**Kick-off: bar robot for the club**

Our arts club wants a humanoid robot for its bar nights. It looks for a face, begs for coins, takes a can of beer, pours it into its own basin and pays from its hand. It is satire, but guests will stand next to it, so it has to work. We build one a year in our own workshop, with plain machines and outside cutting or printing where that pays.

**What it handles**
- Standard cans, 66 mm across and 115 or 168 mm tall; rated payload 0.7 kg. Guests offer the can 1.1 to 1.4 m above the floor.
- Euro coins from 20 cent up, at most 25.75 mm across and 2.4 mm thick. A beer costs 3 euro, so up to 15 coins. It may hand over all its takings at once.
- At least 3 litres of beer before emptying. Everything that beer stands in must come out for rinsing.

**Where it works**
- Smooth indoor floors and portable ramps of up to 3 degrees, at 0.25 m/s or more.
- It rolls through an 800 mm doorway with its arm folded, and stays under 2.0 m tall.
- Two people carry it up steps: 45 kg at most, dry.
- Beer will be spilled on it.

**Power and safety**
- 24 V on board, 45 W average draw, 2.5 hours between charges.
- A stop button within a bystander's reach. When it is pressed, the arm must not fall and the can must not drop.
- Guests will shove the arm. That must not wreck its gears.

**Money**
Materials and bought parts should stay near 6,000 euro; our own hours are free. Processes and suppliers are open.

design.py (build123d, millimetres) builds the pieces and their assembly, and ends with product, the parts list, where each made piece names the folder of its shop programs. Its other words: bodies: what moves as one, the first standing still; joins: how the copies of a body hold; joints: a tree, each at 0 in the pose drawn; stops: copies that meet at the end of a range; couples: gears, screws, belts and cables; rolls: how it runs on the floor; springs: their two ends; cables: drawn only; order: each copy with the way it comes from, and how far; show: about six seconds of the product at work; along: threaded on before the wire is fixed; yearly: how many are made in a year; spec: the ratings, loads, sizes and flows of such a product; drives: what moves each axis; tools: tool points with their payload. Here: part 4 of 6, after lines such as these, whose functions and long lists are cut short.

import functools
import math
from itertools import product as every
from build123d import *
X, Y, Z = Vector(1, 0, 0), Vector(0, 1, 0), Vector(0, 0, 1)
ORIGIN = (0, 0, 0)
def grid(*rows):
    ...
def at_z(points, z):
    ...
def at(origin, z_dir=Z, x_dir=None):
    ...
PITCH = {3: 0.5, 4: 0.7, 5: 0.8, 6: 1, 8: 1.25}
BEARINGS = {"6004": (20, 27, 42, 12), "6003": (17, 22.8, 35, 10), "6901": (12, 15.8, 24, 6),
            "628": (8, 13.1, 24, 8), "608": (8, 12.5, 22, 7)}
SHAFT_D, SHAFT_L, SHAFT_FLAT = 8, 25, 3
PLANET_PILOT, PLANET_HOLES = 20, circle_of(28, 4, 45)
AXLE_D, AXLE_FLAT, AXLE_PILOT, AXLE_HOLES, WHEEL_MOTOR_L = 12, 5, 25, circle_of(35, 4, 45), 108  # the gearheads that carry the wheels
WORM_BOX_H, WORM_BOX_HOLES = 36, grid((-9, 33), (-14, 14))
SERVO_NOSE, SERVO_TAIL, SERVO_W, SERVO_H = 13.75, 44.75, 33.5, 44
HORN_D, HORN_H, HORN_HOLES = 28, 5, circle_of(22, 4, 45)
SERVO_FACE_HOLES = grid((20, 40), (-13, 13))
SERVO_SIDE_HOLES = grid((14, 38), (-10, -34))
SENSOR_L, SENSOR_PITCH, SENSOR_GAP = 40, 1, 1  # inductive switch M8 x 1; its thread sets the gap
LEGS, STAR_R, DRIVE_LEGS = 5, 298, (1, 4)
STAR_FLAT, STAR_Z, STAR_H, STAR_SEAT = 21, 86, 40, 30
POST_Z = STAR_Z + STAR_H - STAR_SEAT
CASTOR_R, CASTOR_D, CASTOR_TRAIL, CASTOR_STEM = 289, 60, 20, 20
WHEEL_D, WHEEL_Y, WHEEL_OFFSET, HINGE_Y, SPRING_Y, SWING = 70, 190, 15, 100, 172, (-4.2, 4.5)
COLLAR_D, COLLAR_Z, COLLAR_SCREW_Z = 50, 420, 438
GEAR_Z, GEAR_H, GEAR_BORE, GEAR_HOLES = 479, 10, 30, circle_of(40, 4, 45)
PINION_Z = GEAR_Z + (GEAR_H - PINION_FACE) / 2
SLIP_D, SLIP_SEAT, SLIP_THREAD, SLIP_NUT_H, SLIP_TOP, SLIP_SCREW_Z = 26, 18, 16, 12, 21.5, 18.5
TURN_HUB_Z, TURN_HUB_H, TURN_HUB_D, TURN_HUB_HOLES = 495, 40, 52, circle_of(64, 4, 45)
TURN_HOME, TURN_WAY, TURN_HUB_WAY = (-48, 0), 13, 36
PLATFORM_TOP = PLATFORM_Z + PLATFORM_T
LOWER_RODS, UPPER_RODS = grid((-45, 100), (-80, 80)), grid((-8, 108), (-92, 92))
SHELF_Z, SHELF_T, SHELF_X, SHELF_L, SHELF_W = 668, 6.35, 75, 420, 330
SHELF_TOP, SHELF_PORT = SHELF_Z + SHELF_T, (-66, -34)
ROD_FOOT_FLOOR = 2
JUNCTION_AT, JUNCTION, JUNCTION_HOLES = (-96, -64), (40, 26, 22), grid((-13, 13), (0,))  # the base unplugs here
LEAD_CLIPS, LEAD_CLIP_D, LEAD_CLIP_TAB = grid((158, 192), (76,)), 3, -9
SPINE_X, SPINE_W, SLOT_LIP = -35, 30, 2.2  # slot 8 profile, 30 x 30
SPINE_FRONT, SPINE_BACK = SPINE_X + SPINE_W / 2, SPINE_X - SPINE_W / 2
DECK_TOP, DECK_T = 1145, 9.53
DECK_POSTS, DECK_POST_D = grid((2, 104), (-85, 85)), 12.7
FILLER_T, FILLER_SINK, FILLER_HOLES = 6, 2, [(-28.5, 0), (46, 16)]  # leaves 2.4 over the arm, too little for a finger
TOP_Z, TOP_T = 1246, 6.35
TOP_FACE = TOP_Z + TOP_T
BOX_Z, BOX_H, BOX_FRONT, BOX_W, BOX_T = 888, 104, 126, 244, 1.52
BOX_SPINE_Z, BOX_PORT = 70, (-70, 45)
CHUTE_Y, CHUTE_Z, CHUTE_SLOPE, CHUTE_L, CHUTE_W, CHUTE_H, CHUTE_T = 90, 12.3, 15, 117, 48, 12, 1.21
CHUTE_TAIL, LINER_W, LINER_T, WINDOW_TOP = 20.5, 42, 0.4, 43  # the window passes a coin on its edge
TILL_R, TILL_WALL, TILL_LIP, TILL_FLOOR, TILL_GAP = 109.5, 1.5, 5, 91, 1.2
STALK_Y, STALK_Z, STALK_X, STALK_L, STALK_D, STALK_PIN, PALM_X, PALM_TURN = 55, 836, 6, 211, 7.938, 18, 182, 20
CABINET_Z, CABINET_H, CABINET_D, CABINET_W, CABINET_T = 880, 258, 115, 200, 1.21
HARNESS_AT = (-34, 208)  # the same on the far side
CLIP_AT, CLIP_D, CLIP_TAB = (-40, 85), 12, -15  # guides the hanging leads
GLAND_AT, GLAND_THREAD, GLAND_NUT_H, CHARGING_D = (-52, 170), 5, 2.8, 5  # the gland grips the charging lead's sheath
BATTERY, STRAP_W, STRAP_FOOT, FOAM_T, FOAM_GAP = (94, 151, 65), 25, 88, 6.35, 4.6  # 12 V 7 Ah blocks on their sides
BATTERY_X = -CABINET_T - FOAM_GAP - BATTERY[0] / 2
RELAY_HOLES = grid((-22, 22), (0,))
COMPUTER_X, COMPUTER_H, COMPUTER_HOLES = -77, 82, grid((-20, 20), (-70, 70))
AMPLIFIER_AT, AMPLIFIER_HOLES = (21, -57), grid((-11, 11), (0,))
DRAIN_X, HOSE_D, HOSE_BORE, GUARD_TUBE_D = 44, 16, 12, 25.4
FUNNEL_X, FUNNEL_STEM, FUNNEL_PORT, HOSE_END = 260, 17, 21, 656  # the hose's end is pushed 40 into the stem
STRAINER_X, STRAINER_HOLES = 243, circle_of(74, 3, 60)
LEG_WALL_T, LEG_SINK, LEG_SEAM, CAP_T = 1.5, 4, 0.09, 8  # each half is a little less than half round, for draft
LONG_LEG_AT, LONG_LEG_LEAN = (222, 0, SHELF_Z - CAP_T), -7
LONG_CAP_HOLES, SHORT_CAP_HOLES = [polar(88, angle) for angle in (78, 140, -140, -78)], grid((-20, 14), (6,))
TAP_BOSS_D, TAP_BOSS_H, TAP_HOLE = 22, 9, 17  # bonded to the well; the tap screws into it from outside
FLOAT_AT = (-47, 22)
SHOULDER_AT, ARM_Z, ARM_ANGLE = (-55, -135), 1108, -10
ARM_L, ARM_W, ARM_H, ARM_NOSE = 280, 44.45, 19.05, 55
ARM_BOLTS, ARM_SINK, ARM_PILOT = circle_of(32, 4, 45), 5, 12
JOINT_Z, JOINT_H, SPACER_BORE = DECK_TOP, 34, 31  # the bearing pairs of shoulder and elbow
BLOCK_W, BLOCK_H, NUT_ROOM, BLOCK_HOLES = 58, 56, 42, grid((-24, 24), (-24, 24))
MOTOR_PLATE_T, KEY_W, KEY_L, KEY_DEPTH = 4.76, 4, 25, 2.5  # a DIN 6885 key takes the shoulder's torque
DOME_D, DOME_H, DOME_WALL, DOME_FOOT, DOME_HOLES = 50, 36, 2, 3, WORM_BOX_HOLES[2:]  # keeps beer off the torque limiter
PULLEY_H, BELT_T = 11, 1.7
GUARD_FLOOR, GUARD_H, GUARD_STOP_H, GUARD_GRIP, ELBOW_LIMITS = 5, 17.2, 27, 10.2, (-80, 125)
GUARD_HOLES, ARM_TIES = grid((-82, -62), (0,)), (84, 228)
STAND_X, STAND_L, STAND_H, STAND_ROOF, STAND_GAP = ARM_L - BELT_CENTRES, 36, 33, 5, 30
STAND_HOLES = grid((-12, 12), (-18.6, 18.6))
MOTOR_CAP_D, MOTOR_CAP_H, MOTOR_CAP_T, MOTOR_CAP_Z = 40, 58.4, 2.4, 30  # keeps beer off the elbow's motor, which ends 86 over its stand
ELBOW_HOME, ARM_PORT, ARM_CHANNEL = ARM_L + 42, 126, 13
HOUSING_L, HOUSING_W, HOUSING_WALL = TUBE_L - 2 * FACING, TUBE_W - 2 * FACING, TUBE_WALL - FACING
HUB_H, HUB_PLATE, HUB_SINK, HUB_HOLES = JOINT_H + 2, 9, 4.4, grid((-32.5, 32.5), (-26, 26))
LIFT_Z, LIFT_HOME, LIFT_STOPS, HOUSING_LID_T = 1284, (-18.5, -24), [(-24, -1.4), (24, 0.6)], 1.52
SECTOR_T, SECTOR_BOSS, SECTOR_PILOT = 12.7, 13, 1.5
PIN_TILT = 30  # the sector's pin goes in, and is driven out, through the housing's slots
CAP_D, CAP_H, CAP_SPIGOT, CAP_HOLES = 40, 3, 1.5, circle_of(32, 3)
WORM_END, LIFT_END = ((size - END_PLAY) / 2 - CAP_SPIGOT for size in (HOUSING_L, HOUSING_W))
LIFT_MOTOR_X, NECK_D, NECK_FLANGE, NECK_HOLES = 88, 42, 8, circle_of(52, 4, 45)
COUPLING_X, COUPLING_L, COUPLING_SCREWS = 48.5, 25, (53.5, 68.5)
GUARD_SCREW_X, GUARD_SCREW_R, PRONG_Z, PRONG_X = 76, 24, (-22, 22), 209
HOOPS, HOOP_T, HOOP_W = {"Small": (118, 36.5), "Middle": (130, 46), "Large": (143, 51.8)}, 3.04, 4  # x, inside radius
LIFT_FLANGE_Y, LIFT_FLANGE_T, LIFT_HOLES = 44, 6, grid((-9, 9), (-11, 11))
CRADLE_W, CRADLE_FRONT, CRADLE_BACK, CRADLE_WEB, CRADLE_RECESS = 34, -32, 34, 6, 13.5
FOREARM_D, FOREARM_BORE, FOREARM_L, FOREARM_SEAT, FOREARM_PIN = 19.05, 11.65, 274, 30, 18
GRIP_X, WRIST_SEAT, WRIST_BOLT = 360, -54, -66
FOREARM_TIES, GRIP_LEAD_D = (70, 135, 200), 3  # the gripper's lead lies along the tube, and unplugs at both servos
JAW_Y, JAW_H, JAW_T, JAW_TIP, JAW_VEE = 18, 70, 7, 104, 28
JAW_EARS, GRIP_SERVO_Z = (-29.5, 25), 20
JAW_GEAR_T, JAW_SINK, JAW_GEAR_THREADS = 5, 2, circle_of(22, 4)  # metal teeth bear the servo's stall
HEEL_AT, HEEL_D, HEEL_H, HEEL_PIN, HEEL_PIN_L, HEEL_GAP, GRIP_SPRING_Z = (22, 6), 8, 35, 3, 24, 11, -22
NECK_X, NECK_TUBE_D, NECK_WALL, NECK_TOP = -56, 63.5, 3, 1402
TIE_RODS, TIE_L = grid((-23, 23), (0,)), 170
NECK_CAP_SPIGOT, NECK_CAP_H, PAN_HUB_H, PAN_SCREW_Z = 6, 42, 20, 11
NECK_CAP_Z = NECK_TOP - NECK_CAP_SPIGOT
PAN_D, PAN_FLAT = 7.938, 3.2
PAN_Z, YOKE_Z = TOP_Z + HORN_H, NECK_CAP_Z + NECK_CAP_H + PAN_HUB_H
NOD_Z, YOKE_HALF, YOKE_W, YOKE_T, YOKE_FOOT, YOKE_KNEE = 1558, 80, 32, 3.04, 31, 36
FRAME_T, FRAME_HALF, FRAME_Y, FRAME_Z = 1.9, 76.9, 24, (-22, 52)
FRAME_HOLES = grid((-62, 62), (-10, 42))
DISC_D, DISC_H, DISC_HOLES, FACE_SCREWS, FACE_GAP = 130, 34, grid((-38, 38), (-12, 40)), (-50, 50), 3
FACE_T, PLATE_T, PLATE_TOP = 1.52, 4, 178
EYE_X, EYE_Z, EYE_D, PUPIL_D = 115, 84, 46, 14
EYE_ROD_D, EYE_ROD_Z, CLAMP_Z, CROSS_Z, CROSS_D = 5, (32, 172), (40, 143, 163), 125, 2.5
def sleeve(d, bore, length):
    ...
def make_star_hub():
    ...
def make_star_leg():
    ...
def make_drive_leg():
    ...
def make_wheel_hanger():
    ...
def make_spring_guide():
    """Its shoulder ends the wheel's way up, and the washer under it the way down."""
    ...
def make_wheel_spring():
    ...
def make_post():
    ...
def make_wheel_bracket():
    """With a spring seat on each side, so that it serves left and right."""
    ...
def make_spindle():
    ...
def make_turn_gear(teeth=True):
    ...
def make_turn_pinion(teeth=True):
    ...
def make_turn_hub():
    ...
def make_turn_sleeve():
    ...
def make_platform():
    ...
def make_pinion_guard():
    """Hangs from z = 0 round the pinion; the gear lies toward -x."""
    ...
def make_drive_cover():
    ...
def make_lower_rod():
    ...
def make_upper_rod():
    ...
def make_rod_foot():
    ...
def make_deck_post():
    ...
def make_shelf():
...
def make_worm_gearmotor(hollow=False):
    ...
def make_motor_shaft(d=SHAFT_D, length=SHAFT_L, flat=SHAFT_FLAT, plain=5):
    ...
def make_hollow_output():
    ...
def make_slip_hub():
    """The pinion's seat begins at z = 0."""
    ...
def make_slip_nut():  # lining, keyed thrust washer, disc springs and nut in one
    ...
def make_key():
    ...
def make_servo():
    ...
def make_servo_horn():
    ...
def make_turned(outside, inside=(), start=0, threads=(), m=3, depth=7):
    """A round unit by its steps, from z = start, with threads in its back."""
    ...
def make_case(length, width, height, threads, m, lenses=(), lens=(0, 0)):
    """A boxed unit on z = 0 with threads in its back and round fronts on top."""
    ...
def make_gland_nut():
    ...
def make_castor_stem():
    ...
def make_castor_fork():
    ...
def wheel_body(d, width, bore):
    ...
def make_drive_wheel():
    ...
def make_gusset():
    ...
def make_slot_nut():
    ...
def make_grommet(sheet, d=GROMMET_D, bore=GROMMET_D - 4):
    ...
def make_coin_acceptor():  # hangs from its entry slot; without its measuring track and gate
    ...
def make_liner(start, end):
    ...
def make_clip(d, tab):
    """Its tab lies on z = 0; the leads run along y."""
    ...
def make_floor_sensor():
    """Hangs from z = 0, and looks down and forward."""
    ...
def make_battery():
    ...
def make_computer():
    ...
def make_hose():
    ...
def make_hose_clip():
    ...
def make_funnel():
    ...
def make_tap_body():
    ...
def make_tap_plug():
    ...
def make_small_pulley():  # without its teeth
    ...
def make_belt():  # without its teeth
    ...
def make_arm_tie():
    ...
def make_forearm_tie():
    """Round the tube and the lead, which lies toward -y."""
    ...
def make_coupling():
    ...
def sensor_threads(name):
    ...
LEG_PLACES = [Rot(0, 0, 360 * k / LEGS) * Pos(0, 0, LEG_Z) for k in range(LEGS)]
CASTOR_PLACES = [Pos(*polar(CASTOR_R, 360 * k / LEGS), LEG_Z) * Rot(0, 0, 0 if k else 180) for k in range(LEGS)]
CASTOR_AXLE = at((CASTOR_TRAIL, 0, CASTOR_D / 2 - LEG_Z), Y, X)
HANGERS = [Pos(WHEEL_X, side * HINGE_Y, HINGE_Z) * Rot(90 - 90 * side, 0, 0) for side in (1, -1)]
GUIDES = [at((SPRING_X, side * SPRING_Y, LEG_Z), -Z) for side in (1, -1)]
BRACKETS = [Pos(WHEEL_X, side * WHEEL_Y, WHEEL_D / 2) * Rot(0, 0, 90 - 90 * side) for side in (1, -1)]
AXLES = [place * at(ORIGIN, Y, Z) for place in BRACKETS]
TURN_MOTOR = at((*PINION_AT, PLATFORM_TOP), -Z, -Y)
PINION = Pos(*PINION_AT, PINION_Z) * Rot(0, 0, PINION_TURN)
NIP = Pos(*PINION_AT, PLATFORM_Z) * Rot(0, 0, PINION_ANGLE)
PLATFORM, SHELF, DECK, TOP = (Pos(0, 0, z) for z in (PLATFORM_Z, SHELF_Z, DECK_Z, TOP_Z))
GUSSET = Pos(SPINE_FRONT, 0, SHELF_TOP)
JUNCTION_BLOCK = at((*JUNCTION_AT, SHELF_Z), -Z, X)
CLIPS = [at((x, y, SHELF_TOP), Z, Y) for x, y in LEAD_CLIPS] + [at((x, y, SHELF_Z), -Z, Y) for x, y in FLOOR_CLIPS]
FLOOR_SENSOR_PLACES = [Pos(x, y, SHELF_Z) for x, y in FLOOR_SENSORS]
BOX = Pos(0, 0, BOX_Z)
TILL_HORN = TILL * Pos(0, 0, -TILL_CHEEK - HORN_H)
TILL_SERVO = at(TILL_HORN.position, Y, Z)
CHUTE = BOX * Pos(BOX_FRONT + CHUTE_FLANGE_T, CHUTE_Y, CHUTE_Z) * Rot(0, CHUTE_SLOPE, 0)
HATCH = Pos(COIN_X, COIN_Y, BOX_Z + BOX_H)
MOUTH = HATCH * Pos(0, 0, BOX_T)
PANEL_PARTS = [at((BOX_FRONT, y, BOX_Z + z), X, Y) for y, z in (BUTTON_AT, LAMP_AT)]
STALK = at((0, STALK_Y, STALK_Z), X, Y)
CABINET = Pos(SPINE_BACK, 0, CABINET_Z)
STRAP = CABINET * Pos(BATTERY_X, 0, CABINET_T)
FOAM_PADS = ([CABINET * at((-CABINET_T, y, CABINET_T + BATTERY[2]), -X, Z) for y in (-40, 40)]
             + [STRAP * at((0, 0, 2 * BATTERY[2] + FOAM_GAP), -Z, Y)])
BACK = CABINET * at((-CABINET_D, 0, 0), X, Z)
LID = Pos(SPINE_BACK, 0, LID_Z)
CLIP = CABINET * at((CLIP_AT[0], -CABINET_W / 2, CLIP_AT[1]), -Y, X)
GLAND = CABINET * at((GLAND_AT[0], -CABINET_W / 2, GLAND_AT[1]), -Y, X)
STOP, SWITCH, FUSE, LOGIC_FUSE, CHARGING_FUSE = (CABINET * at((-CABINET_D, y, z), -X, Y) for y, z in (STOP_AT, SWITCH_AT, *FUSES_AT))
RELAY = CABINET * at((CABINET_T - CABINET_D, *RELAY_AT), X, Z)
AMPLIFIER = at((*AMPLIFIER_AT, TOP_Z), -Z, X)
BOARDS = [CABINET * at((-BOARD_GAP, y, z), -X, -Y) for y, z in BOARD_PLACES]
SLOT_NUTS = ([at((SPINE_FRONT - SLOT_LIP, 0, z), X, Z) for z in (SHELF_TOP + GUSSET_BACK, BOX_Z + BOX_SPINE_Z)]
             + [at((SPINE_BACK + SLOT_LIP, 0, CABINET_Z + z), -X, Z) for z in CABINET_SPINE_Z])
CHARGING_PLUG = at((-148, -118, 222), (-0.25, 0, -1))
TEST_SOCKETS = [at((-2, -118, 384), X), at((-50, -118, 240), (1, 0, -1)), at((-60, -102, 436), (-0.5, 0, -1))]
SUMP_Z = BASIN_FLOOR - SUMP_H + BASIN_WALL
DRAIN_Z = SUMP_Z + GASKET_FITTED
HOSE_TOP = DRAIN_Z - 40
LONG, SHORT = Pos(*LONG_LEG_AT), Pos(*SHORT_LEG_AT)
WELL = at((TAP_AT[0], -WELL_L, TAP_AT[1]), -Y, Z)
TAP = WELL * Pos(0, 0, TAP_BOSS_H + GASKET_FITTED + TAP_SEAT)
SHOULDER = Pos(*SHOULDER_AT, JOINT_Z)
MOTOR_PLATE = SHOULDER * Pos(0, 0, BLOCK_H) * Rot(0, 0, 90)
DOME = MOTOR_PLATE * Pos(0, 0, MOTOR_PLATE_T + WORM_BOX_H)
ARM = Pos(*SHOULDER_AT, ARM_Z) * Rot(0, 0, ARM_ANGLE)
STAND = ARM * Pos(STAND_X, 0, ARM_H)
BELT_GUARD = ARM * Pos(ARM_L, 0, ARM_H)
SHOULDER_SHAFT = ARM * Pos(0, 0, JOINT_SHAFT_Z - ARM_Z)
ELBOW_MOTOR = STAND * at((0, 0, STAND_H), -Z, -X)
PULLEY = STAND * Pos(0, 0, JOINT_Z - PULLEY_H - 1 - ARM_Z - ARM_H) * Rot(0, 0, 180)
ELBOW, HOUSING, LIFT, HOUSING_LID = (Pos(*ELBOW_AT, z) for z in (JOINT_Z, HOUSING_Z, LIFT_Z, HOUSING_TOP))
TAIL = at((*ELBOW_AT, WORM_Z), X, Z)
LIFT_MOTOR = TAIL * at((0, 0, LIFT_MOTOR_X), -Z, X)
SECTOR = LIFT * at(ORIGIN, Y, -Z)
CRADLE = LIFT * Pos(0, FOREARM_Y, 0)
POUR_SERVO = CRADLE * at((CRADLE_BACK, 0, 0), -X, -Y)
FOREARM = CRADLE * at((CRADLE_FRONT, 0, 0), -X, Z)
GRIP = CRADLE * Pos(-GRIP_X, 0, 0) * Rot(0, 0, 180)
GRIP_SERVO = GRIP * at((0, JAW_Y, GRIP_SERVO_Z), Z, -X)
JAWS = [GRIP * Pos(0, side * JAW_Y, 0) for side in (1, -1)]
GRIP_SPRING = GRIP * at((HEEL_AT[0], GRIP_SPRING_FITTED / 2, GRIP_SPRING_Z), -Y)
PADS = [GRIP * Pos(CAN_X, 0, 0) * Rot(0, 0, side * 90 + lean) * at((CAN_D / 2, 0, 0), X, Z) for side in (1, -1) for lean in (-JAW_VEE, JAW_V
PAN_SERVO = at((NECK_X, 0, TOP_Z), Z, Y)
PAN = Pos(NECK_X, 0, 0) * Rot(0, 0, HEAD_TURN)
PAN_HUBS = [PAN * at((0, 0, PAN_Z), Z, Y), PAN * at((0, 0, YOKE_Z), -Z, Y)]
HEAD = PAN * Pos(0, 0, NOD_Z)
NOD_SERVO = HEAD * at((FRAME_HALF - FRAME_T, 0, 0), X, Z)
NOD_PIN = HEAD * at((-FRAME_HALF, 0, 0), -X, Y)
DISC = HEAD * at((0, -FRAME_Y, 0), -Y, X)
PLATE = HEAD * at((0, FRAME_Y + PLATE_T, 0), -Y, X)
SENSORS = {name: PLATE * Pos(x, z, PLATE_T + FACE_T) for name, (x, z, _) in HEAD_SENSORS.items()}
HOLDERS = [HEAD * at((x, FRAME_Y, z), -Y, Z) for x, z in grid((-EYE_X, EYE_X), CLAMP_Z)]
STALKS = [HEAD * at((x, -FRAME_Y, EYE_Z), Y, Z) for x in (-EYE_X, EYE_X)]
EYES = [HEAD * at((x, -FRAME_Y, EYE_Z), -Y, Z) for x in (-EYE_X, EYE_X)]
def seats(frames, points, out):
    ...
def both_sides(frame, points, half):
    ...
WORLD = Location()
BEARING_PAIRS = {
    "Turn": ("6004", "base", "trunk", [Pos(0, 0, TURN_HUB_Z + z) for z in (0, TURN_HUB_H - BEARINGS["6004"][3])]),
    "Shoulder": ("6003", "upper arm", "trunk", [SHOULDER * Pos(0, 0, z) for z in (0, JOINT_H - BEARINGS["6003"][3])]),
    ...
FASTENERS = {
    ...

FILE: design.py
    "Deck filler screw": ("ISO7380 M3x12", "trunk", seats(DECK, at_z(filler_screws(), FILLER_SINK - FILLER_T), -Z)),
    "Dome screw": ("ISO7380 M4x10", "trunk", seats(DOME, at_z(DOME_HOLES, DOME_FOOT), Z)),
    "Motor plate screw": ("ISO4762 M4x12", "trunk", seats(MOTOR_PLATE, at_z(BLOCK_HOLES, MOTOR_PLATE_T), Z)),
    "Shoulder motor screw": ("ISO7380 M4x12", "trunk", seats(MOTOR_PLATE, at_z(WORM_BOX_HOLES, 0), -Z)),
    "Arm bolt": ("ISO4762 M5x20", "upper arm", seats([ARM, ARM * Pos(ARM_L, 0, 0)], at_z(ARM_BOLTS, ARM_SINK), -Z)),
    "Joint nut": ("ISO4035 M16x1.5", "upper arm", [place * Pos(0, 0, JOINT_H) for place in (SHOULDER, ELBOW)]),
    "Belt guard screw": ("ISO4762 M4x16", "upper arm", seats(BELT_GUARD, at_z(GUARD_HOLES, GUARD_GRIP), Z)),
    "Stand screw": ("ISO4762 M4x30", "upper arm", seats(STAND, at_z(STAND_HOLES, -ARM_H), -Z)),
    "Elbow motor screw": ("ISO4762 M3x10", "upper arm", seats(ELBOW_MOTOR, at_z(PLANET_HOLES, STAND_ROOF), Z)),
    "Pulley set screw": ("ISO4026 M4x5", "elbow pulley", seats(PULLEY, [(SHAFT_FLAT + 5, 0, 16.5)], X)),
    "Housing screw": ("ISO4762 M4x16", "elbow", seats(ELBOW, at_z(HUB_HOLES, HUB_SINK), -Z)),
    "Housing lid screw": ("ISO7380 M4x8", "elbow", seats(HOUSING_LID, at_z(HUB_HOLES, HOUSING_LID_T), Z)),
    "Lift stop pin": ("ISO8734 6x60", "elbow", seats(LIFT, [(x, -30, z) for x, z in LIFT_STOPS], Y)),
    "Bearing cap screw": ("ISO7380 M3x8", "elbow", seats([HOUSING * place for place in cap_places()], at_z(CAP_HOLES, CAP_H), Z)),
    "Motor neck screw": ("ISO4762 M4x16", "elbow", seats(TAIL, at_z(NECK_HOLES, HOUSING_L / 2 + NECK_FLANGE), Z)),
    "Lift motor screw": ("ISO4762 M3x10", "elbow", seats(LIFT_MOTOR, at_z(PLANET_HOLES, 5), Z)),
    "Guard screw": ("ISO7380 M3x8", "elbow", both_sides(TAIL, [(0, GUARD_SCREW_X)], GUARD_SCREW_R)),
    "Coupling set screw": ("ISO4026 M4x6", "worm", seats(TAIL, grid((SHAFT_FLAT + 6,), (0,), COUPLING_SCREWS), X)),
    "Sector pin": (f"ISO8752 5x{2 * SECTOR_BOSS}", "cradle", seats(LIFT * Rot(0, -PIN_TILT, 0), [(-SECTOR_BOSS, 0, 0)], X)),
    "Cradle screw": ("ISO4762 M4x40", "cradle", seats(CRADLE, [(x, -CRADLE_W / 2, z) for x, z in LIFT_HOLES], -Y)),
    "Pour servo screw": ("ISO4762 M3x12", "cradle", seats(POUR_SERVO, at_z(SERVO_FACE_HOLES, CRADLE_WEB), Z)),
    "Roll spindle screw": ("ISO4762 M3x8", "forearm", seats(POUR_SERVO, at_z(HORN_HOLES, HORN_H + 4), Z)),
    "Forearm pin": ("ISO8752 4x20", "forearm", seats(FOREARM, [(-10, 0, FOREARM_PIN)], X)),
    "Wrist bolt": ("ISO7380 M4x35", "forearm", seats(GRIP, [(WRIST_BOLT, 15, 0)], Y)),
    "Wrist nut": ("ISO10511 M4", "forearm", seats(GRIP, [(WRIST_BOLT, -15, 0)], -Y)),
    "Grip servo screw": ("ISO4762 M3x10", "forearm", seats(GRIP_SERVO, [(x, SERVO_W / 2 + 5, z) for x, z in SERVO_SIDE_HOLES], Y)),
    "Jaw screw": ("ISO7380 M3x12", "driven jaw", seats(JAWS[0], at_z(HORN_HOLES, JAW_H / 2 - JAW_SINK), Z)),
    "Jaw gear screw": ("ISO7380 M3x8", "idle jaw", seats(JAWS[1], at_z(JAW_GEAR_THREADS, JAW_H / 2 - JAW_SINK), Z)),
    "Driven jaw pin": ("ISO2338 5x10", "driven jaw", seats(JAWS[0], [(0, 0, 10 - JAW_H / 2)], -Z)),
    "Idle jaw pin": ("ISO2338 5x16", "idle jaw", [JAWS[1] * at(way * (JAW_H / 2 - 16), way) for way in (Z, -Z)]),
    "Driven heel pin": (f"ISO2338 {HEEL_PIN}x{HEEL_PIN_L}", "driven jaw", seats(JAWS[0], [(*HEEL_AT, HEEL_PIN_L - JAW_H / 2)], -Z)),
    "Idle heel pin": (f"ISO2338 {HEEL_PIN}x{HEEL_PIN_L}", "idle jaw", seats(JAWS[1], [(HEEL_AT[0], -HEEL_AT[1], HEEL_PIN_L - JAW_H / 2)], -Z)),
    "Pan servo screw": ("ISO4762 M3x12", "trunk", seats(PAN_SERVO, at_z(SERVO_FACE_HOLES, TOP_T), Z)),
    "Tie rod": (f"ROD M4x{TIE_L}", "trunk", seats(Pos(NECK_X, 0, NECK_CAP_Z), at_z(TIE_RODS, 10 - TIE_L), -Z)),
    "Tie nut": ("ISO10511 M4", "trunk", seats(TOP * Pos(NECK_X, 0, 0), at_z(TIE_RODS, 0), -Z)),
    "Pan hub screw": ("ISO4762 M3x8", "yoke", seats(PAN_HUBS, at_z(HORN_HOLES, 4), Z)),
    "Pan set screw": ("ISO4026 M4x5", "yoke", seats(PAN_HUBS, [(PAN_FLAT + 5, 0, PAN_SCREW_Z)], X)),
    "Nod horn screw": ("ISO7380 M3x6", "yoke", seats(NOD_SERVO, at_z(HORN_HOLES, HORN_H + YOKE_T), Z)),
    "Nod servo screw": ("ISO7380 M3x8", "head", seats(NOD_SERVO, at_z(SERVO_FACE_HOLES, FRAME_T), Z)),
    "Nod nut": ("ISO10511 M6", "head", seats(NOD_PIN, [(0, 0, -FRAME_T)], -Z)),
    "Face disc screw": ("TAPPING 2.9x9.5", "head", seats(DISC, at_z(DISC_HOLES, -FRAME_T), -Z)),
    "Face strap screw": ("TAPPING 2.9x9.5", "head", seats(DISC, grid(FACE_SCREWS, (0,), (DISC_H + FACE_GAP + FACE_T,)), Z)),
    "Frame nut": ("CLINCH M3", "head", seats(PLATE, at_z(FRAME_HOLES, PLATE_T + FRAME_T), Z)),
    "Head plate screw": ("ISO7380 M3x8", "head", seats(PLATE, at_z(FRAME_HOLES, 0), -Z)),
    "Sensor screw": ("ISO7380 M3x12", "head", seats(PLATE, at_z(sensor_screws(), 0), -Z)),
    "Holder screw": ("ISO7380 M4x12", "head", seats(HOLDERS, [(0, 0, -PLATE_T)], -Z)),
    "Clamp set screw": ("ISO4026 M4x6", "head", seats(HOLDERS + STALKS, [(0, 0, FRAME_Y + EYE_ROD_D / 2 + 6)], Z)),
    "Eye screw": ("ISO4762 M4x16", "head", seats(EYES, [(0, 0, 8)], Z)),
}
# Fitted with medium thread lock, as they turn, shake or set a bearing's play
LOCKED = {"Guide screw", "Hanger screw", "Left motor screw", "Right motor screw", "Left wheel set screw", "Right wheel set screw", "Collar set screw", "Gear screw",
          "Turn hub screw", "Turn motor screw", "Pinion set screw", "Spine foot bolt", "Spine head bolt", "Gusset screw", "Coin box spine screw",
          "Cabinet spine screw", "Shoulder motor screw", "Arm bolt", "Joint nut", "Stand screw", "Elbow motor screw", "Pulley set screw",
          "Lift motor screw", "Coupling set screw", "Cradle screw", "Roll spindle screw", "Jaw screw", "Jaw gear screw", "Pan hub screw", "Pan set screw",
          "Nod horn screw", "Spindle nut", "Till screw"}


def fitted(name):
    return [place * make_standard(FASTENERS[name][0]) for place in FASTENERS[name][2]]


def rings(name, outer):
    return [place * make_bearing_ring(BEARING_PAIRS[name][0], outer) for place in BEARING_PAIRS[name][3]]


def copies(piece, places):
    return [place * piece for place in places]


if __name__ == "__main__":
    home_sensor = make_turned([(8, SENSOR_L)])
    fuse_holder = make_turned([(12, 36), (16, 39), (13, 48)], start=-36)
    assembly = Compound(children=[
        Pos(0, 0, STAR_Z) * make_star_hub(),  # Star hub-1
        *copies(make_star_leg(), [place for k, place in enumerate(LEG_PLACES) if k not in DRIVE_LEGS]),  # Star leg
        *copies(make_drive_leg(), [LEG_PLACES[k] for k in DRIVE_LEGS]),  # Drive leg
        Pos(0, 0, POST_Z) * make_post(),  # Post-1
        *copies(make_castor_stem(), CASTOR_PLACES),  # Castor stem
        *copies(make_castor_fork(), CASTOR_PLACES),  # Castor fork
        *copies(wheel_body(CASTOR_D, 20, 6.1), [place * CASTOR_AXLE for place in CASTOR_PLACES]),  # Castor wheel
        *copies(make_wheel_hanger(), HANGERS),  # Wheel hanger
        *copies(make_spring_guide(), GUIDES),  # Spring guide
        *copies(make_wheel_spring(), GUIDES),  # Wheel spring
        *copies(make_wheel_bracket(), BRACKETS),  # Wheel bracket
        *copies(make_wheel_gearmotor(), AXLES),  # Wheel motor
        *copies(make_motor_shaft(AXLE_D, SHAFT_L, AXLE_FLAT), AXLES),  # Wheel motor shaft
        *copies(make_drive_wheel(), AXLES),  # Drive wheel
        Pos(0, 0, COLLAR_Z) * make_spindle(),  # Spindle-1
        Pos(0, 0, GEAR_Z) * make_turn_gear(),  # Turn gear-1
        PINION * make_turn_pinion(),  # Turn pinion-1
        PINION * make_slip_hub(),  # Slip hub-1
        PINION * Pos(0, 0, -SLIP_NUT_H) * make_slip_nut(),  # Slip hub nut-1
        Pos(0, 0, TURN_HUB_Z) * make_turn_hub(),  # Turn hub-1
        Pos(0, 0, TURN_HUB_Z + BEARINGS["6004"][3]) * make_turn_sleeve(),  # Turn sleeve-1
        TURN_MOTOR * make_worm_gearmotor(),  # Turn motor-1
        PINION * at((0, 0, PLATFORM_TOP - PINION_Z), -Z, X) * make_motor_shaft(),  # Turn motor shaft-1
        PLATFORM * make_platform(),  # Platform-1
        NIP * make_pinion_guard(),  # Pinion guard-1
        Pos(0, 0, PLATFORM_TOP) * make_drive_cover(),  # Drive cover-1
        Pos(*TURN_HOME, GEAR_Z + GEAR_H + SENSOR_GAP) * home_sensor,  # Home sensor-1
        ARM * at((ELBOW_HOME, 0, JOINT_Z - SENSOR_GAP - ARM_Z), -Z) * home_sensor,  # Home sensor-2
        LIFT * at((LIFT_HOME[0], SECTOR_T / 2 + SENSOR_GAP, LIFT_HOME[1]), Y) * home_sensor,  # Home sensor-3

        *copies(make_lower_rod(), [Pos(x, y, PLATFORM_TOP) for x, y in LOWER_RODS]),  # Lower rod
        SHELF * make_shelf(),  # Shelf-1
        SHELF * Pos(*SHELF_PORT, 0) * make_grommet(SHELF_T),  # Shelf grommet-1
        JUNCTION_BLOCK * make_case(*JUNCTION, JUNCTION_HOLES, 3),  # Junction block-1
        *copies(make_clip(LEAD_CLIP_D, LEAD_CLIP_TAB), CLIPS),  # Lead clip
        *copies(make_floor_sensor(), FLOOR_SENSOR_PLACES),  # Floor sensor
        *copies(make_rod_foot(), [Pos(x, y, SHELF_TOP) for x, y in UPPER_RODS]),  # Rod foot
        *copies(make_upper_rod(), [Pos(x, y, SHELF_TOP + ROD_FOOT_FLOOR) for x, y in UPPER_RODS]),  # Upper rod
        Pos(SPINE_X, 0, SHELF_TOP) * make_spine(),  # Spine-1
        GUSSET * make_gusset(),  # Gusset-1
        *copies(make_slot_nut(), SLOT_NUTS),  # Slot nut
        DECK * make_deck(),  # Deck-1
        DECK * make_deck_filler(),  # Deck filler-1
        *copies(make_deck_post(), [Pos(x, y, DECK_TOP) for x, y in DECK_POSTS]),  # Deck post
        TOP * make_top_plate(),  # Top plate-1
        BOX * make_coin_box(),  # Coin box-1
        BOX * make_coin_box_cover(),  # Coin box cover-1
        BOX * at((SPINE_FRONT, *BOX_PORT), X) * make_grommet(BOX_T),  # Coin box grommet-1
        HATCH * make_coin_hatch(),  # Coin hatch-1
        MOUTH * make_coin_mouth(),  # Coin mouth-1
        HATCH * make_coin_acceptor(),  # Coin acceptor-1
        TILL * make_coin_till(),  # Coin till-1
        TILL * at((0, 0, CHUTE_W / 2), Y, X) * make_liner(-TILL_LIP, TILL_FLOOR),  # Till liner-1
        TILL_SERVO * make_servo(),  # Till servo-1
        TILL_HORN * make_servo_horn(),  # Till servo horn-1
        CHUTE * make_coin_chute(),  # Coin chute-1
        BOX * at((BOX_FRONT, CHUTE_Y, 0), X, Y) * make_chute_flange(),  # Chute flange-1
        CHUTE * Pos(0, 0, CHUTE_T) * make_liner(-CHUTE_TAIL, CHUTE_L),  # Chute liner-1
        PANEL_PARTS[0] * make_turned([(12, 20), (15, 22), (10, 25)], start=-20),  # Coin return button-1
        PANEL_PARTS[1] * make_turned([(12, 20), (15, 22), (11, 26)], start=-20),  # Credit lamp-1
        BOX * make_palm_carrier(),  # Palm carrier-1
        STALK * Pos(0, 0, STALK_X) * make_palm_stalk(),  # Palm stalk-1
        Pos(PALM_X, STALK_Y, STALK_Z) * Rot(0, 0, PALM_TURN) * make_palm(),  # Palm-1
        CABINET * make_cabinet(),  # Cabinet-1
        BACK * make_cabinet_back(),  # Cabinet back-1
        BACK * Pos(0, 0, CABINET_T) * make_terminal_cover(),  # Terminal cover-1
        LID * make_cabinet_lid(),  # Cabinet lid-1
        *copies(make_grommet(CABINET_T), [CABINET * at(Vector(HARNESS_AT[0], 0, HARNESS_AT[1]) - way * CABINET_W / 2, way) for way in (Y, -Y)]),  # Cabinet grommet
        *copies(make_battery(), [CABINET * Pos(BATTERY_X, 0, CABINET_T + k * BATTERY[2]) for k in range(2)]),  # Battery
        STRAP * make_battery_strap(),  # Battery strap-1
        BOARDS[0] * make_base_board(),  # Base board-1
        BOARDS[1] * make_arm_board(),  # Arm board-1
        STOP * make_turned([(22, 42), (29, 50), (20, 58), (40, 72)], start=-42),  # Stop button-1
        STOP * at((0, 0, -CABINET_T), -Z) * make_standard("ISO4035 M22x1"),  # Stop button nut-1
        SWITCH * make_turned([(12, 28), (16, 31), (5, 48)], start=-28),  # Main switch-1
        FUSE * fuse_holder,  # Fuse holder-1
        LOGIC_FUSE * fuse_holder,  # Logic fuse holder-1
        CHARGING_FUSE * fuse_holder,  # Charging fuse holder-1
        GLAND * make_turned([(12, GLAND_THREAD), (15.5, 9), (14, 23)], [(CHARGING_D, 23)], -GLAND_THREAD),  # Cable gland-1
        GLAND * at((0, 0, -CABINET_T), -Z) * make_gland_nut(),  # Gland nut-1
        RELAY * make_case(56, 42, 30, RELAY_HOLES, 4),  # Motor relay-1
        AMPLIFIER * make_case(36, 30, 68, AMPLIFIER_HOLES, 3),  # Amplifier-1
        *copies(make_battery_pad(), FOAM_PADS),  # Battery pad
        CHARGING_PLUG * make_turned([(10, 8), (17, 28)], [(0, 20), (11, 28)]),  # Charging plug-1
        Pos(-134, -118, 622) * sleeve(18, 15.6, 4.8),  # Harness tie-1
        CLIP * make_clip(CLIP_D, CLIP_TAB),  # Harness clip-1
        *copies(make_turned([(5, 14)], [(0, 8), (2, 14)]), TEST_SOCKETS),  # Test socket
        LID * Pos(COMPUTER_X, 0, 0) * make_computer(),  # Computer-1
        BASIN_PLACE * make_basin(),  # Basin-1
        Pos(0, 0, TOP_FACE) * make_basin_seat(),  # Basin seat-1
        Pos(DRAIN_X, 0, SUMP_Z) * make_drain_gasket(),  # Drain gasket-1
        Pos(DRAIN_X, 0, DRAIN_Z) * make_turned([(HOSE_BORE + 0.4, 24), (20, 62), (32, 65)], [(9, 65)], -62),  # Drain-1
        WORLD * make_hose(),  # Beer hose-1
        Pos(DRAIN_X, 0, HOSE_TOP - 14) * make_hose_clip(),  # Hose clip-1
        Pos(DRAIN_X, 0, BOX_Z + BOX_H) * make_hose_guard(),  # Hose guard-1
        Pos(DRAIN_X, 0, DECK_TOP + 20) * make_turned([(GUARD_TUBE_D - 2.6, 6), (GUARD_TUBE_D, 9)], [(HOSE_D + 1, 9)], -6),  # Guard grommet-1
        Pos(FUNNEL_X, 0, SHELF_Z) * make_funnel(),  # Funnel-1
        Pos(FUNNEL_X, 0, SHELF_Z) * make_grommet(SHELF_T, FUNNEL_PORT, FUNNEL_STEM - 0.8),  # Funnel grommet-1
        at((STRAINER_X, 0, LONG_LEG_AT[2]), -Z, X) * make_strainer(),  # Strainer-1
        LONG * make_long_leg_right(),  # Long leg right half-1
        LONG * make_long_leg_left(),  # Long leg left half-1
        LONG * make_long_leg_collar(),  # Long leg collar-1
        LONG * make_long_leg_cap(),  # Long leg cap-1
        SHORT * make_short_leg_right(),  # Short leg right half-1
        SHORT * make_short_leg_left(),  # Short leg left half-1
        SHORT * make_short_leg_cap(),  # Short leg cap-1
        *copies(make_leg_hanger(), [SHORT * Pos(x, y, CAP_T) for x, y in SHORT_CAP_HOLES]),  # Leg hanger
        LONG * Pos(*FLOAT_AT, 0) * make_turned([(22, 22), (8, 56), (14, 60), (8, 70)], start=-60),  # Level switch-1
        WELL * Pos(0, 0, -LEG_WALL_T - 1) * make_tap_boss(),  # Tap boss-1
        WELL * Pos(0, 0, TAP_BOSS_H) * make_tap_gasket(),  # Tap gasket-1
        TAP * make_tap_body(),  # Drain tap-1
        TAP * make_tap_plug(),  # Drain tap plug-1
        SHOULDER * make_shoulder_block(),  # Shoulder block-1
        *copies(make_bearing_spacer(), [place * Pos(0, 0, BEARINGS["6003"][3]) for place in (SHOULDER, ELBOW)]),  # Bearing spacer
        *copies(make_joint_sleeve(), [place * Pos(0, 0, BEARINGS["6003"][3]) for place in (SHOULDER, ELBOW)]),  # Joint sleeve
        MOTOR_PLATE * make_motor_plate(),  # Motor plate-1
        MOTOR_PLATE * at((0, 0, MOTOR_PLATE_T), -Z, X) * make_worm_gearmotor(hollow=True),  # Shoulder motor-1
        SHOULDER * Pos(0, 0, BLOCK_H + MOTOR_PLATE_T) * Rot(0, 0, ARM_ANGLE) * make_hollow_output(),  # Shoulder motor shaft-1
        DOME * make_limiter_dome(),  # Limiter dome-1
        SHOULDER_SHAFT * make_shoulder_shaft(),  # Shoulder shaft-1
        SHOULDER_SHAFT * make_key(),  # Shoulder key-1
        ARM * make_upper_arm(),  # Upper arm-1
        ARM * Pos(ARM_L, 0, JOINT_SHAFT_Z - ARM_Z) * make_elbow_shaft(),  # Elbow shaft-1
        ARM * Pos(ARM_TIES[0], 0, ARM_H / 2) * make_arm_tie(),  # Arm cable tie-1
        ARM * Pos(ARM_TIES[1], 0, ARM_H / 2) * make_arm_tie(),  # Elbow cable tie-1
        BELT_GUARD * make_belt_guard(),  # Belt guard-1
        STAND * make_motor_stand(),  # Motor stand-1
        ELBOW_MOTOR * make_planetary_gearmotor(),  # Elbow motor-1
        ELBOW_MOTOR * make_motor_shaft(),  # Elbow motor shaft-1
        STAND * Pos(0, 0, STAND_H + MOTOR_CAP_Z) * make_elbow_motor_cap(),  # Elbow motor cap-1
        PULLEY * make_small_pulley(),  # Elbow pulley-1
        ARM * Pos(ARM_L, 0, JOINT_Z - PULLEY_H + 1 - ARM_Z) * make_belt(),  # Elbow belt-1
        ELBOW * make_elbow_hub(),  # Elbow hub-1
        HOUSING * make_lift_housing(),  # Lift housing-1
        HOUSING_LID * make_housing_lid(),  # Housing lid-1
        *copies(make_bearing_cap(), [HOUSING * place * Pos(0, 0, -CAP_SPIGOT) for place in cap_places()]),  # Bearing cap
        TAIL * Pos(0, 0, -WORM_END) * make_worm(),  # Worm-1
        TAIL * Pos(0, 0, COUPLING_X) * make_coupling(),  # Coupling-1
        TAIL * Pos(0, 0, HOUSING_L / 2) * make_motor_neck(),  # Motor neck-1
        LIFT_MOTOR * make_planetary_gearmotor(),  # Lift motor-1
        LIFT_MOTOR * make_motor_shaft(),  # Lift motor shaft-1
        TAIL * make_motor_guard(),  # Motor guard-1
        TAIL * Pos(0, 0, HOOPS["Small"][0] - HOOP_T) * make_small_hoop(),  # Small hoop-1
        TAIL * Pos(0, 0, HOOPS["Middle"][0] - HOOP_T) * make_middle_hoop(),  # Middle hoop-1
        TAIL * Pos(0, 0, HOOPS["Large"][0] - HOOP_T) * make_large_hoop(),  # Large hoop-1
        *copies(make_turned([(12, 14), (19, 20), (14, 27), (18, 43)], start=-14), [TAIL * Pos(z, 0, PRONG_X) for z in PRONG_Z]),  # Guest sensor
        SECTOR * make_worm_sector(),  # Worm sector-1
        *copies(make_sector_spacer(), [LIFT * at(way * (SECTOR_T / 2 - SECTOR_PILOT), way) for way in (Y, -Y)]),  # Sector spacer
        LIFT * at((0, LIFT_END, 0), -Y, X) * make_lift_shaft(),  # Lift shaft-1
        CRADLE * make_cradle(),  # Cradle-1
        POUR_SERVO * make_servo(),  # Pour servo-1
        POUR_SERVO * make_servo_horn(),  # Pour servo horn-1
        CRADLE * at((CRADLE_BACK - HORN_H, 0, 0), -X, Z) * make_roll_spindle(),  # Roll spindle-1
        FOREARM * make_forearm(),  # Forearm-1
        *copies(make_forearm_tie(), [FOREARM * Pos(0, 0, z) for z in FOREARM_TIES]),  # Forearm tie
        GRIP * make_gripper_frame(),  # Gripper frame-1
        GRIP_SERVO * make_servo(),  # Grip servo-1
        GRIP_SERVO * make_servo_horn(),  # Grip servo horn-1
        JAWS[0] * make_driven_jaw(),  # Driven jaw-1
        JAWS[1] * make_idle_jaw(),  # Idle jaw-1
        *copies(make_jaw_gear(), [place * Pos(0, 0, JAW_EARS[1]) * Rot(0, 0, 90 * k) for k, place in enumerate(JAWS)]),  # Jaw gear
        *copies(make_jaw_pad(), PADS),  # Jaw pad
        GRIP_SPRING * make_grip_spring(),  # Grip spring-1
        PAN_SERVO * make_servo(),  # Pan servo-1
        PAN_HUBS[0] * Pos(0, 0, -HORN_H) * make_servo_horn(),  # Pan servo horn-1
        Pos(NECK_X, 0, TOP_FACE) * make_neck_tube(),  # Neck tube-1
        Pos(NECK_X, 0, NECK_CAP_Z) * make_neck_cap(),  # Neck cap-1
        PAN_HUBS[0] * Pos(0, 0, 1) * make_pan_shaft(),  # Pan shaft-1
        *copies(make_pan_hub(), PAN_HUBS),  # Pan hub
        PAN * Pos(0, 0, YOKE_Z) * make_yoke(),  # Yoke-1
        NOD_PIN * Pos(0, 0, 0.2) * make_nod_bush(),  # Nod bush-1
        NOD_PIN * make_turned([(6, 11), (7.99, 19), (13, 24.5)], start=-11),  # Nod pin-1
        NOD_SERVO * make_servo(),  # Nod servo-1
        NOD_SERVO * make_servo_horn(),  # Nod servo horn-1
        HEAD * make_head_frame(),  # Head frame-1
        DISC * make_face_disc(),  # Face disc-1
        DISC * Pos(0, -3, DISC_H - 3) * make_turned([(30, 12), (48, 21), (60, 24)], [(0, 19), (46, 24)], -24),  # Speaker-1
        DISC * Pos(0, 0, DISC_H + FACE_GAP) * make_face_strap(),  # Face strap-1
        PLATE * make_head_plate(),  # Head plate-1
        PLATE * Pos(0, 0, PLATE_T) * make_sensor_frame(),  # Sensor frame-1
        SENSORS["Camera"] * make_case(30, 30, 16, sensor_threads("Camera"), 3, [(0, 0)], (16, 18)),  # Camera-1
        SENSORS["Microphone"] * make_turned([(25, 14), (16, 24)], threads=sensor_threads("Microphone")),  # Microphone-1
        SENSORS["Range sensor"] * make_case(38, 21, 20, sensor_threads("Range sensor"), 3, grid((-9, 9), (0,)), (14, 4)),  # Range sensor-1
        *copies(make_eye_rod(), [HEAD * Pos(x, 0, EYE_ROD_Z[0]) for x in (-EYE_X, EYE_X)]),  # Eye rod
        HEAD * at((0.5 - EYE_X - EYE_ROD_D / 2, 0, CROSS_Z), X) * make_cross_rod(),  # Cross rod-1
        *copies(make_rod_clamp(), HOLDERS + STALKS),  # Rod clamp
        EYES[0] * make_eyeball(),  # Red eyeball-1
        EYES[1] * make_eyeball(),  # White eyeball-1
        EYES[0] * Pos(0, 0, EYE_D - 11) * make_pupil(),  # Red pupil-1
        EYES[1] * Pos(0, 0, EYE_D - 11) * make_pupil(),  # Dark pupil-1
        *rings("Turn", False),  # Turn bearing inner
        *rings("Turn", True),  # Turn bearing outer
        *rings("Shoulder", False),  # Shoulder bearing inner
        *rings("Shoulder", True),  # Shoulder bearing outer
        *rings("Elbow", False),  # Elbow bearing inner
        *rings("Elbow", True),  # Elbow bearing outer
        *rings("Worm", False),  # Worm bearing inner
        *rings("Worm", True),  # Worm bearing outer
        *rings("Lift", False),  # Lift bearing inner
        *rings("Lift", True),  # Lift bearing outer
        *rings("Roll", False),  # Roll bearing inner
        *rings("Roll", True),  # Roll bearing outer
        *rings("Pan", False),  # Pan bearing inner
        *rings("Pan", True),  # Pan bearing outer
        *fitted("Guide washer"),  # Guide washer
        *fitted("Guide screw"),  # Guide screw, thread lock
        *fitted("Hanger screw"),  # Hanger screw, thread lock
        *fitted("Hinge pin"),  # Hinge pin
        *fitted("Left motor screw"),  # Left motor screw, thread lock
        *fitted("Right motor screw"),  # Right motor screw, thread lock
        *fitted("Left wheel set screw"),  # Left wheel set screw, thread lock
        *fitted("Right wheel set screw"),  # Right wheel set screw, thread lock
        *fitted("Turn sensor nut"),  # Turn sensor nut
        *fitted("Elbow sensor nut"),  # Elbow sensor nut
        *fitted("Lift sensor nut"),  # Lift sensor nut
        *fitted("Collar set screw"),  # Collar set screw, thread lock
        *fitted("Gear screw"),  # Gear screw, thread lock
        *fitted("Gear stop pin"),  # Gear stop pin
        *fitted("Hub stop pin"),  # Hub stop pin
        *fitted("Spindle nut"),  # Spindle nut, thread lock
        *fitted("Turn hub screw"),  # Turn hub screw, thread lock
        *fitted("Turn motor screw"),  # Turn motor screw, thread lock
        *fitted("Pinion set screw"),  # Pinion set screw, thread lock
        *fitted("Pinion guard screw"),  # Pinion guard screw
        *fitted("Drive cover screw"),  # Drive cover screw
        *fitted("Platform screw"),  # Platform screw
        *fitted("Shelf screw"),  # Shelf screw
        *fitted("Upper rod screw"),  # Upper rod screw
        *fitted("Junction screw"),  # Junction screw
        *fitted("Shelf clip screw"),  # Shelf clip screw
        *fitted("Floor sensor screw"),  # Floor sensor screw
        *fitted("Spine foot bolt"),  # Spine foot bolt, thread lock
        *fitted("Spine head bolt"),  # Spine head bolt, thread lock
        *fitted("Gusset screw"),  # Gusset screw, thread lock
        *fitted("Coin box screw"),  # Coin box screw
        *fitted("Coin box spine screw"),  # Coin box spine screw, thread lock
        *fitted("Coin cover screw"),  # Coin cover screw
        *fitted("Acceptor screw"),  # Acceptor screw
        *fitted("Hatch screw"),  # Hatch screw
        *fitted("Chute screw"),  # Chute screw
        *fitted("Till servo screw"),  # Till servo screw
        *fitted("Till screw"),  # Till screw, thread lock
        *fitted("Carrier screw"),  # Carrier screw
        *fitted("Panel nut"),  # Panel nut
        *fitted("Stalk pin"),  # Stalk pin
        *fitted("Cabinet spine screw"),  # Cabinet spine screw, thread lock
        *fitted("Cabinet deck screw"),  # Cabinet deck screw
        *fitted("Cabinet back screw"),  # Cabinet back screw
        *fitted("Strap screw"),  # Strap screw
        *fitted("Terminal cover screw"),  # Terminal cover screw
        *fitted("Clip screw"),  # Clip screw
        *fitted("Lid screw"),  # Lid screw
        *fitted("Board standoff"),  # Board standoff
        *fitted("Board screw"),  # Board screw
        *fitted("Relay screw"),  # Relay screw
        *fitted("Amplifier screw"),  # Amplifier screw
        *fitted("Computer screw"),  # Computer screw
        *fitted("Deck post screw"),  # Deck post screw
        *fitted("Top plate screw"),  # Top plate screw
        *fitted("Drain nut"),  # Drain nut
        *fitted("Strainer screw"),  # Strainer screw
        *fitted("Long leg screw"),  # Long leg screw
        *fitted("Basin seat screw"),  # Basin seat screw
        *fitted("Short leg screw"),  # Short leg screw
        *fitted("Shoulder block screw"),  # Shoulder block screw
        *fitted("Deck filler screw"),  # Deck filler screw
        *fitted("Dome screw"),  # Dome screw
        *fitted("Motor plate screw"),  # Motor plate screw
        *fitted("Shoulder motor screw"),  # Shoulder motor screw, thread lock
        *fitted("Arm bolt"),  # Arm bolt, thread lock
        *fitted("Joint nut"),  # Joint nut, thread lock
        *fitted("Belt guard screw"),  # Belt guard screw
        *fitted("Stand screw"),  # Stand screw, thread lock
        *fitted("Elbow motor screw"),  # Elbow motor screw, thread lock
        *fitted("Pulley set screw"),  # Pulley set screw, thread lock
        *fitted("Housing screw"),  # Housing screw
        *fitted("Housing lid screw"),  # Housing lid screw
        *fitted("Lift stop pin"),  # Lift stop pin
        *fitted("Bearing cap screw"),  # Bearing cap screw
        *fitted("Motor neck screw"),  # Motor neck screw
        *fitted("Lift motor screw"),  # Lift motor screw, thread lock
        *fitted("Guard screw"),  # Guard screw
        *fitted("Coupling set screw"),  # Coupling set screw, thread lock
        *fitted("Sector pin"),  # Sector pin
        *fitted("Cradle screw"),  # Cradle screw, thread lock
        *fitted("Pour servo screw"),  # Pour servo screw
        *fitted("Roll spindle screw"),  # Roll spindle screw, thread lock
        *fitted("Forearm pin"),  # Forearm pin
        *fitted("Wrist bolt"),  # Wrist bolt
        *fitted("Wrist nut"),  # Wrist nut
        *fitted("Grip servo screw"),  # Grip servo screw
        *fitted("Jaw screw"),  # Jaw screw, thread lock
        *fitted("Jaw gear screw"),  # Jaw gear screw, thread lock
        *fitted("Driven jaw pin"),  # Driven jaw pin
        *fitted("Idle jaw pin"),  # Idle jaw pin
        *fitted("Driven heel pin"),  # Driven heel pin
        *fitted("Idle heel pin"),  # Idle heel pin
        *fitted("Pan servo screw"),  # Pan servo screw
        *fitted("Tie rod"),  # Tie rod
        *fitted("Tie nut"),  # Tie nut
        *fitted("Pan hub screw"),  # Pan hub screw, thread lock
        *fitted("Pan set screw"),  # Pan set screw, thread lock
        *fitted("Nod horn screw"),  # Nod horn screw, thread lock
        *fitted("Nod servo screw"),  # Nod servo screw
        *fitted("Nod nut"),  # Nod nut
        *fitted("Face disc screw"),  # Face disc screw
        *fitted("Face strap screw"),  # Face strap screw
        *fitted("Frame nut"),  # Frame nut
        *fitted("Head plate screw"),  # Head plate screw
        *fitted("Sensor screw"),  # Sensor screw
        *fitted("Holder screw"),  # Holder screw
        *fitted("Clamp set screw"),  # Clamp set screw
        *fitted("Eye screw"),  # Eye screw
    ])


# The product

def full(name):
    return f"{name}, thread lock" if name in LOCKED else name


def n(name, *numbers):
    """Names of copies: those given, or all of a fastener."""
    return [f"{full(name)}-{k}" for k in numbers or range(1, len(FASTENERS[name][2]) + 1)]


def one(*names):
    return [f"{name}-1" for name in names]


def first(name, count):
    return n(name, *range(1, count + 1))


def made(material, finish, *names):
    return {name: {"folder": name.lower().replace(" half", "").replace(" ", "_"), "material": material, "finish": finish} for name in names}


def thread(male, d, start, way, depth, pitch=None):
    return {"male": male, "d": d, "pitch": pitch or PITCH[d], "from": list(start), "to": list(Vector(start) + way * depth)}


def nuts(d, starts, way, depth):
    return [thread(False, d, start, way, depth) for start in starts]


def bought(name, finish, grams, threads=(), material="mild steel S235", **more):
    return {"bought": name, "finish": finish, "grams": grams, "material": material, "threads": list(threads), **more}


def gearmotor(name, rating, m=3, places=PLANET_HOLES, finish="grey paint", grams=(380, 13)):
    threads = nuts(m, at_z(places, 0), -Z, m + 5)
    return {name: bought(rating, finish, grams[0], threads), f"{name} shaft": bought(rating, "steel", grams[1])}


def servo(name, finish):
    rating = "RS-485 bus servo 24 V, stall 9.2 N m, 36 rpm, with current limit, absolute encoder and suppressed motor"
    sides = [t for out in (Y, -Y) for t in nuts(3, [(x, out.Y * SERVO_W / 2, z) for x, z in SERVO_SIDE_HOLES], -out, 7)]
    return {name: bought(rating, finish, 150, nuts(3, at_z(SERVO_FACE_HOLES, 0), -Z, 7.5) + sides, AL),
            f"{name} horn": bought(rating, "steel", 15, nuts(3, at_z(HORN_HOLES, HORN_H), -Z, HORN_H - 0.3))}


def panel_part(name, finish, grams, d=12):
    return bought(name, finish, grams, [thread(True, d, ORIGIN, -Z, 14, 1)], "PA6-GF30 V0")


def put(names, way, travel):
    return {"put": names, "from": [round(v, 5) + 0 for v in way], "travel": travel}


def axis_of(place, way=Z):
    return (place * Pos(way)).position - place.position


def drive_in(name, *numbers, travel=None):
    """Steps that fit a set of fasteners, one step for each direction."""
    standard, _, places = FASTENERS[name]
    ways = {}
    for k in numbers or range(1, len(places) + 1):
        ways.setdefault(tuple(round(v, 5) + 0 for v in axis_of(places[k - 1])), []).append(k)
    length = 16 if standard.startswith(("ISO403", "ISO7093", "ISO10511", "CLINCH")) else float(standard.split("x")[-1]) + 4
    return [put(n(name, *ks), way, travel or length) for way, ks in ways.items()]


def bearing(name, k, way, travel=16):
    return put([f"{name} bearing inner-{k}", f"{name} bearing outer-{k}"], way, travel)


def group(name, start, *steps):
    flat = [s for step in steps for s in (step if isinstance(step, list) else [step])]
    return {"group": name, "steps": [{"put": start}, *flat]}


def hinge(name, on, moves, place, way=Z, **more):
    return {"name": name, "type": "hinge", "on": on, "moves": moves, "at": list(place.position), "axis": list(axis_of(place, way)), **more}


AL, SHEET_AL, STEEL, STAINLESS = "aluminium 6061-T6", "aluminium 5052-H32", "mild steel S235", "stainless steel 304"
HARD = "bearing steel 100Cr6"
DARK, GREY, BROWN = "#1d1a2c paint", "#8d8b86 paint", "#7d5640 paint"
CASTOR = "swivel castor, 60 wheel, M8 x 20 stem"
TAP_UNIT = "plug tap, 6 bore, M12 x 1.5"
SLIP_UNIT = "friction torque limiter 26, 8 bore, 1 to 5 N m, set to 3.8"
ABSOLUTE = "with multi-turn absolute encoder (SSI, no battery) and suppression capacitors"

pieces = {
    **made(STEEL, DARK, "Star hub", "Star leg", "Drive leg", "Post", "Wheel bracket"),
    **made("steel C45", "blackened steel", "Spindle", "Turn pinion", "Spring guide"),
    **made("steel C45", "steel", "Shoulder shaft", "Elbow shaft", "Worm", "Turn sleeve", "Joint sleeve"),
    **made("alloy steel 42CrMo4", "steel", "Lift shaft", "Roll spindle", "Pan shaft"),  # bar as quenched and tempered
    **made("alloy steel 42CrMo4", "zinc steel", "Palm stalk"),
    **made("spring steel", "blackened steel", "Wheel spring", "Grip spring"),
    **made(STAINLESS, "stainless steel", "Lower rod", "Upper rod", "Coin chute", "Chute flange", "Eye rod", "Cross rod", "Sensor frame"),
    **made(STAINLESS, "chrome", "Small hoop", "Middle hoop", "Large hoop"),
    **made(AL, "black anodised aluminium", "Turn gear", "Deck post", "Motor stand", "Motor neck", "Rod clamp", "Wheel hanger", "Rod foot"),
    **made(AL, "aluminium", "Turn hub", "Platform", "Shelf", "Deck", "Hose guard", "Leg hanger", "Shoulder block", "Motor plate",
           "Bearing spacer", "Sector spacer", "Cradle", "Pan hub"),
    **made("aluminium 7075-T6", "black anodised aluminium", "Jaw gear"),
    **made("aluminium 6063-T6", "aluminium", "Spine"),
    **made(AL, "anodised aluminium", "Strainer"),
    **made(AL, "#33222a paint", "Upper arm", "Elbow hub", "Top plate"),
    **made(AL, BROWN, "Lift housing", "Bearing cap", "Forearm"),
    **made(SHEET_AL, "#c4c2b4 paint", "Coin box"),
    **made(SHEET_AL, BROWN, "Housing lid"),
    **made(SHEET_AL, GREY, "Coin box cover", "Coin hatch"),
    **made(SHEET_AL, "#4a3c40 paint", "Yoke"),
    **made(SHEET_AL, "aluminium", "Head frame", "Face strap"),
    **made("steel DC01", GREY, "Cabinet", "Cabinet back", "Cabinet lid"),
    **made("galvanised steel DX51D", "zinc steel", "Battery strap"),
    **made("phosphor bronze", "bronze", "Worm sector", "Nod bush"),
    **made("PETG", "#14121f plastic", "Drive cover", "Palm carrier", "Terminal cover"),
    **made("PETG", "#c8ae8c plastic", "Basin seat"),
    **made("PETG", "#77726e plastic", "Long leg collar"),
    **made("PA12", "#14121f plastic", "Gripper frame", "Driven jaw", "Idle jaw", "Face disc", "Coin till", "Pinion guard", "Deck filler"),
    **made("PA12", "#33222a plastic", "Motor guard", "Coin mouth", "Belt guard"),
    **made("PA12", "#5e4936 plastic", "Palm", "Limiter dome", "Elbow motor cap"),
    **made("PETG", "clear", "Long leg right half", "Long leg left half", "Short leg right half", "Short leg left half", "Tap boss"),
    **made("acrylic", "clear", "Long leg cap", "Short leg cap", "Neck tube", "Head plate"),
    **made("HDPE", "#f4ead8 plastic", "Basin"),
    **made("acetal (POM)", "#cfc096 plastic", "Neck cap"),
    **made("rubber NBR", "#7a6450 rubber", "Jaw pad"),
    **made("rubber EPDM", "black rubber", "Drain gasket", "Tap gasket"),
    **made("foam", "dark grey foam", "Battery pad"),
    **made("FR4", "green", "Base board", "Arm board"),
    "Red eyeball": {"folder": "eyeball", "material": "PA12", "finish": "#6e1224 plastic"},
    "White eyeball": {"folder": "eyeball", "material": "PA12", "finish": "#eee0c6 plastic"},
    "Red pupil": {"folder": "pupil", "material": "PA12", "finish": "#6e1224 plastic"},
    "Dark pupil": {"folder": "pupil", "material": "PA12", "finish": "#24101c plastic"},
    "Castor stem": bought(CASTOR, "zinc steel", 45, [thread(True, 8, ORIGIN, Z, CASTOR_STEM)]),
    "Castor fork": bought(CASTOR, "zinc steel", 80),
    "Castor wheel": bought(CASTOR, "#cdbf9f plastic", 45, material="PA6"),
    "Drive wheel": bought("wheel 70 x 22, rubber tyre on an aluminium hub, 12 bore", "#a39a88 rubber", 110, nuts(5, [(14, 0, WHEEL_OFFSET)], -X, 8), AL),

    **gearmotor("Wheel motor", "geared DC motor 24 V 25 W, 51:1, 85 rpm, 2 N m, 42 planetary head, 12 shaft in two ball bearings for 360 N at 12 out, "
                "with encoder and suppression capacitors", 4, AXLE_HOLES, grams=(610, 28)),
    **gearmotor("Turn motor", f"worm-geared DC motor 24 V 20 W, 200:1, 27 rpm, 2 N m, {ABSOLUTE}", 4, WORM_BOX_HOLES, "black paint", (390, 13)),
    "Slip hub": bought(f"hub of a {SLIP_UNIT}", "blackened steel", 55,
                       [thread(True, SLIP_THREAD, ORIGIN, -Z, SLIP_NUT_H, 1), *nuts(4, [(11, 0, SLIP_SCREW_Z)], -X, 7)]),
    "Slip hub nut": bought(f"locking nut with disc springs, thrust washer and lining of a {SLIP_UNIT}", "blackened steel", 28, [thread(False, SLIP_THREAD, ORIGIN, Z, 5, 1)]),
    **gearmotor("Shoulder motor", "worm-geared DC motor 24 V 20 W, 670:1, 7 rpm, 6 N m, keyed hollow output 12 behind a friction torque limiter set to 10 N m, "
                "with absolute encoder on the output and suppression capacitors", 4, WORM_BOX_HOLES, "black paint", (390, 70)),
    "Shoulder key": bought("parallel key DIN 6885 A 4 x 4 x 25", "steel", 3, material="steel C45"),
    **gearmotor("Elbow motor", f"geared DC motor 24 V 20 W, 189:1, 22 rpm, 2 N m, {ABSOLUTE}"),
    **gearmotor("Lift motor", f"geared DC motor 24 V 25 W, 19:1, 200 rpm, 0.8 N m, {ABSOLUTE}"),
    **servo("Pour servo", "aluminium"), **servo("Grip servo", "black paint"), **servo("Pan servo", "black paint"), **servo("Nod servo", "black paint"),
    **servo("Till servo", "black paint"),
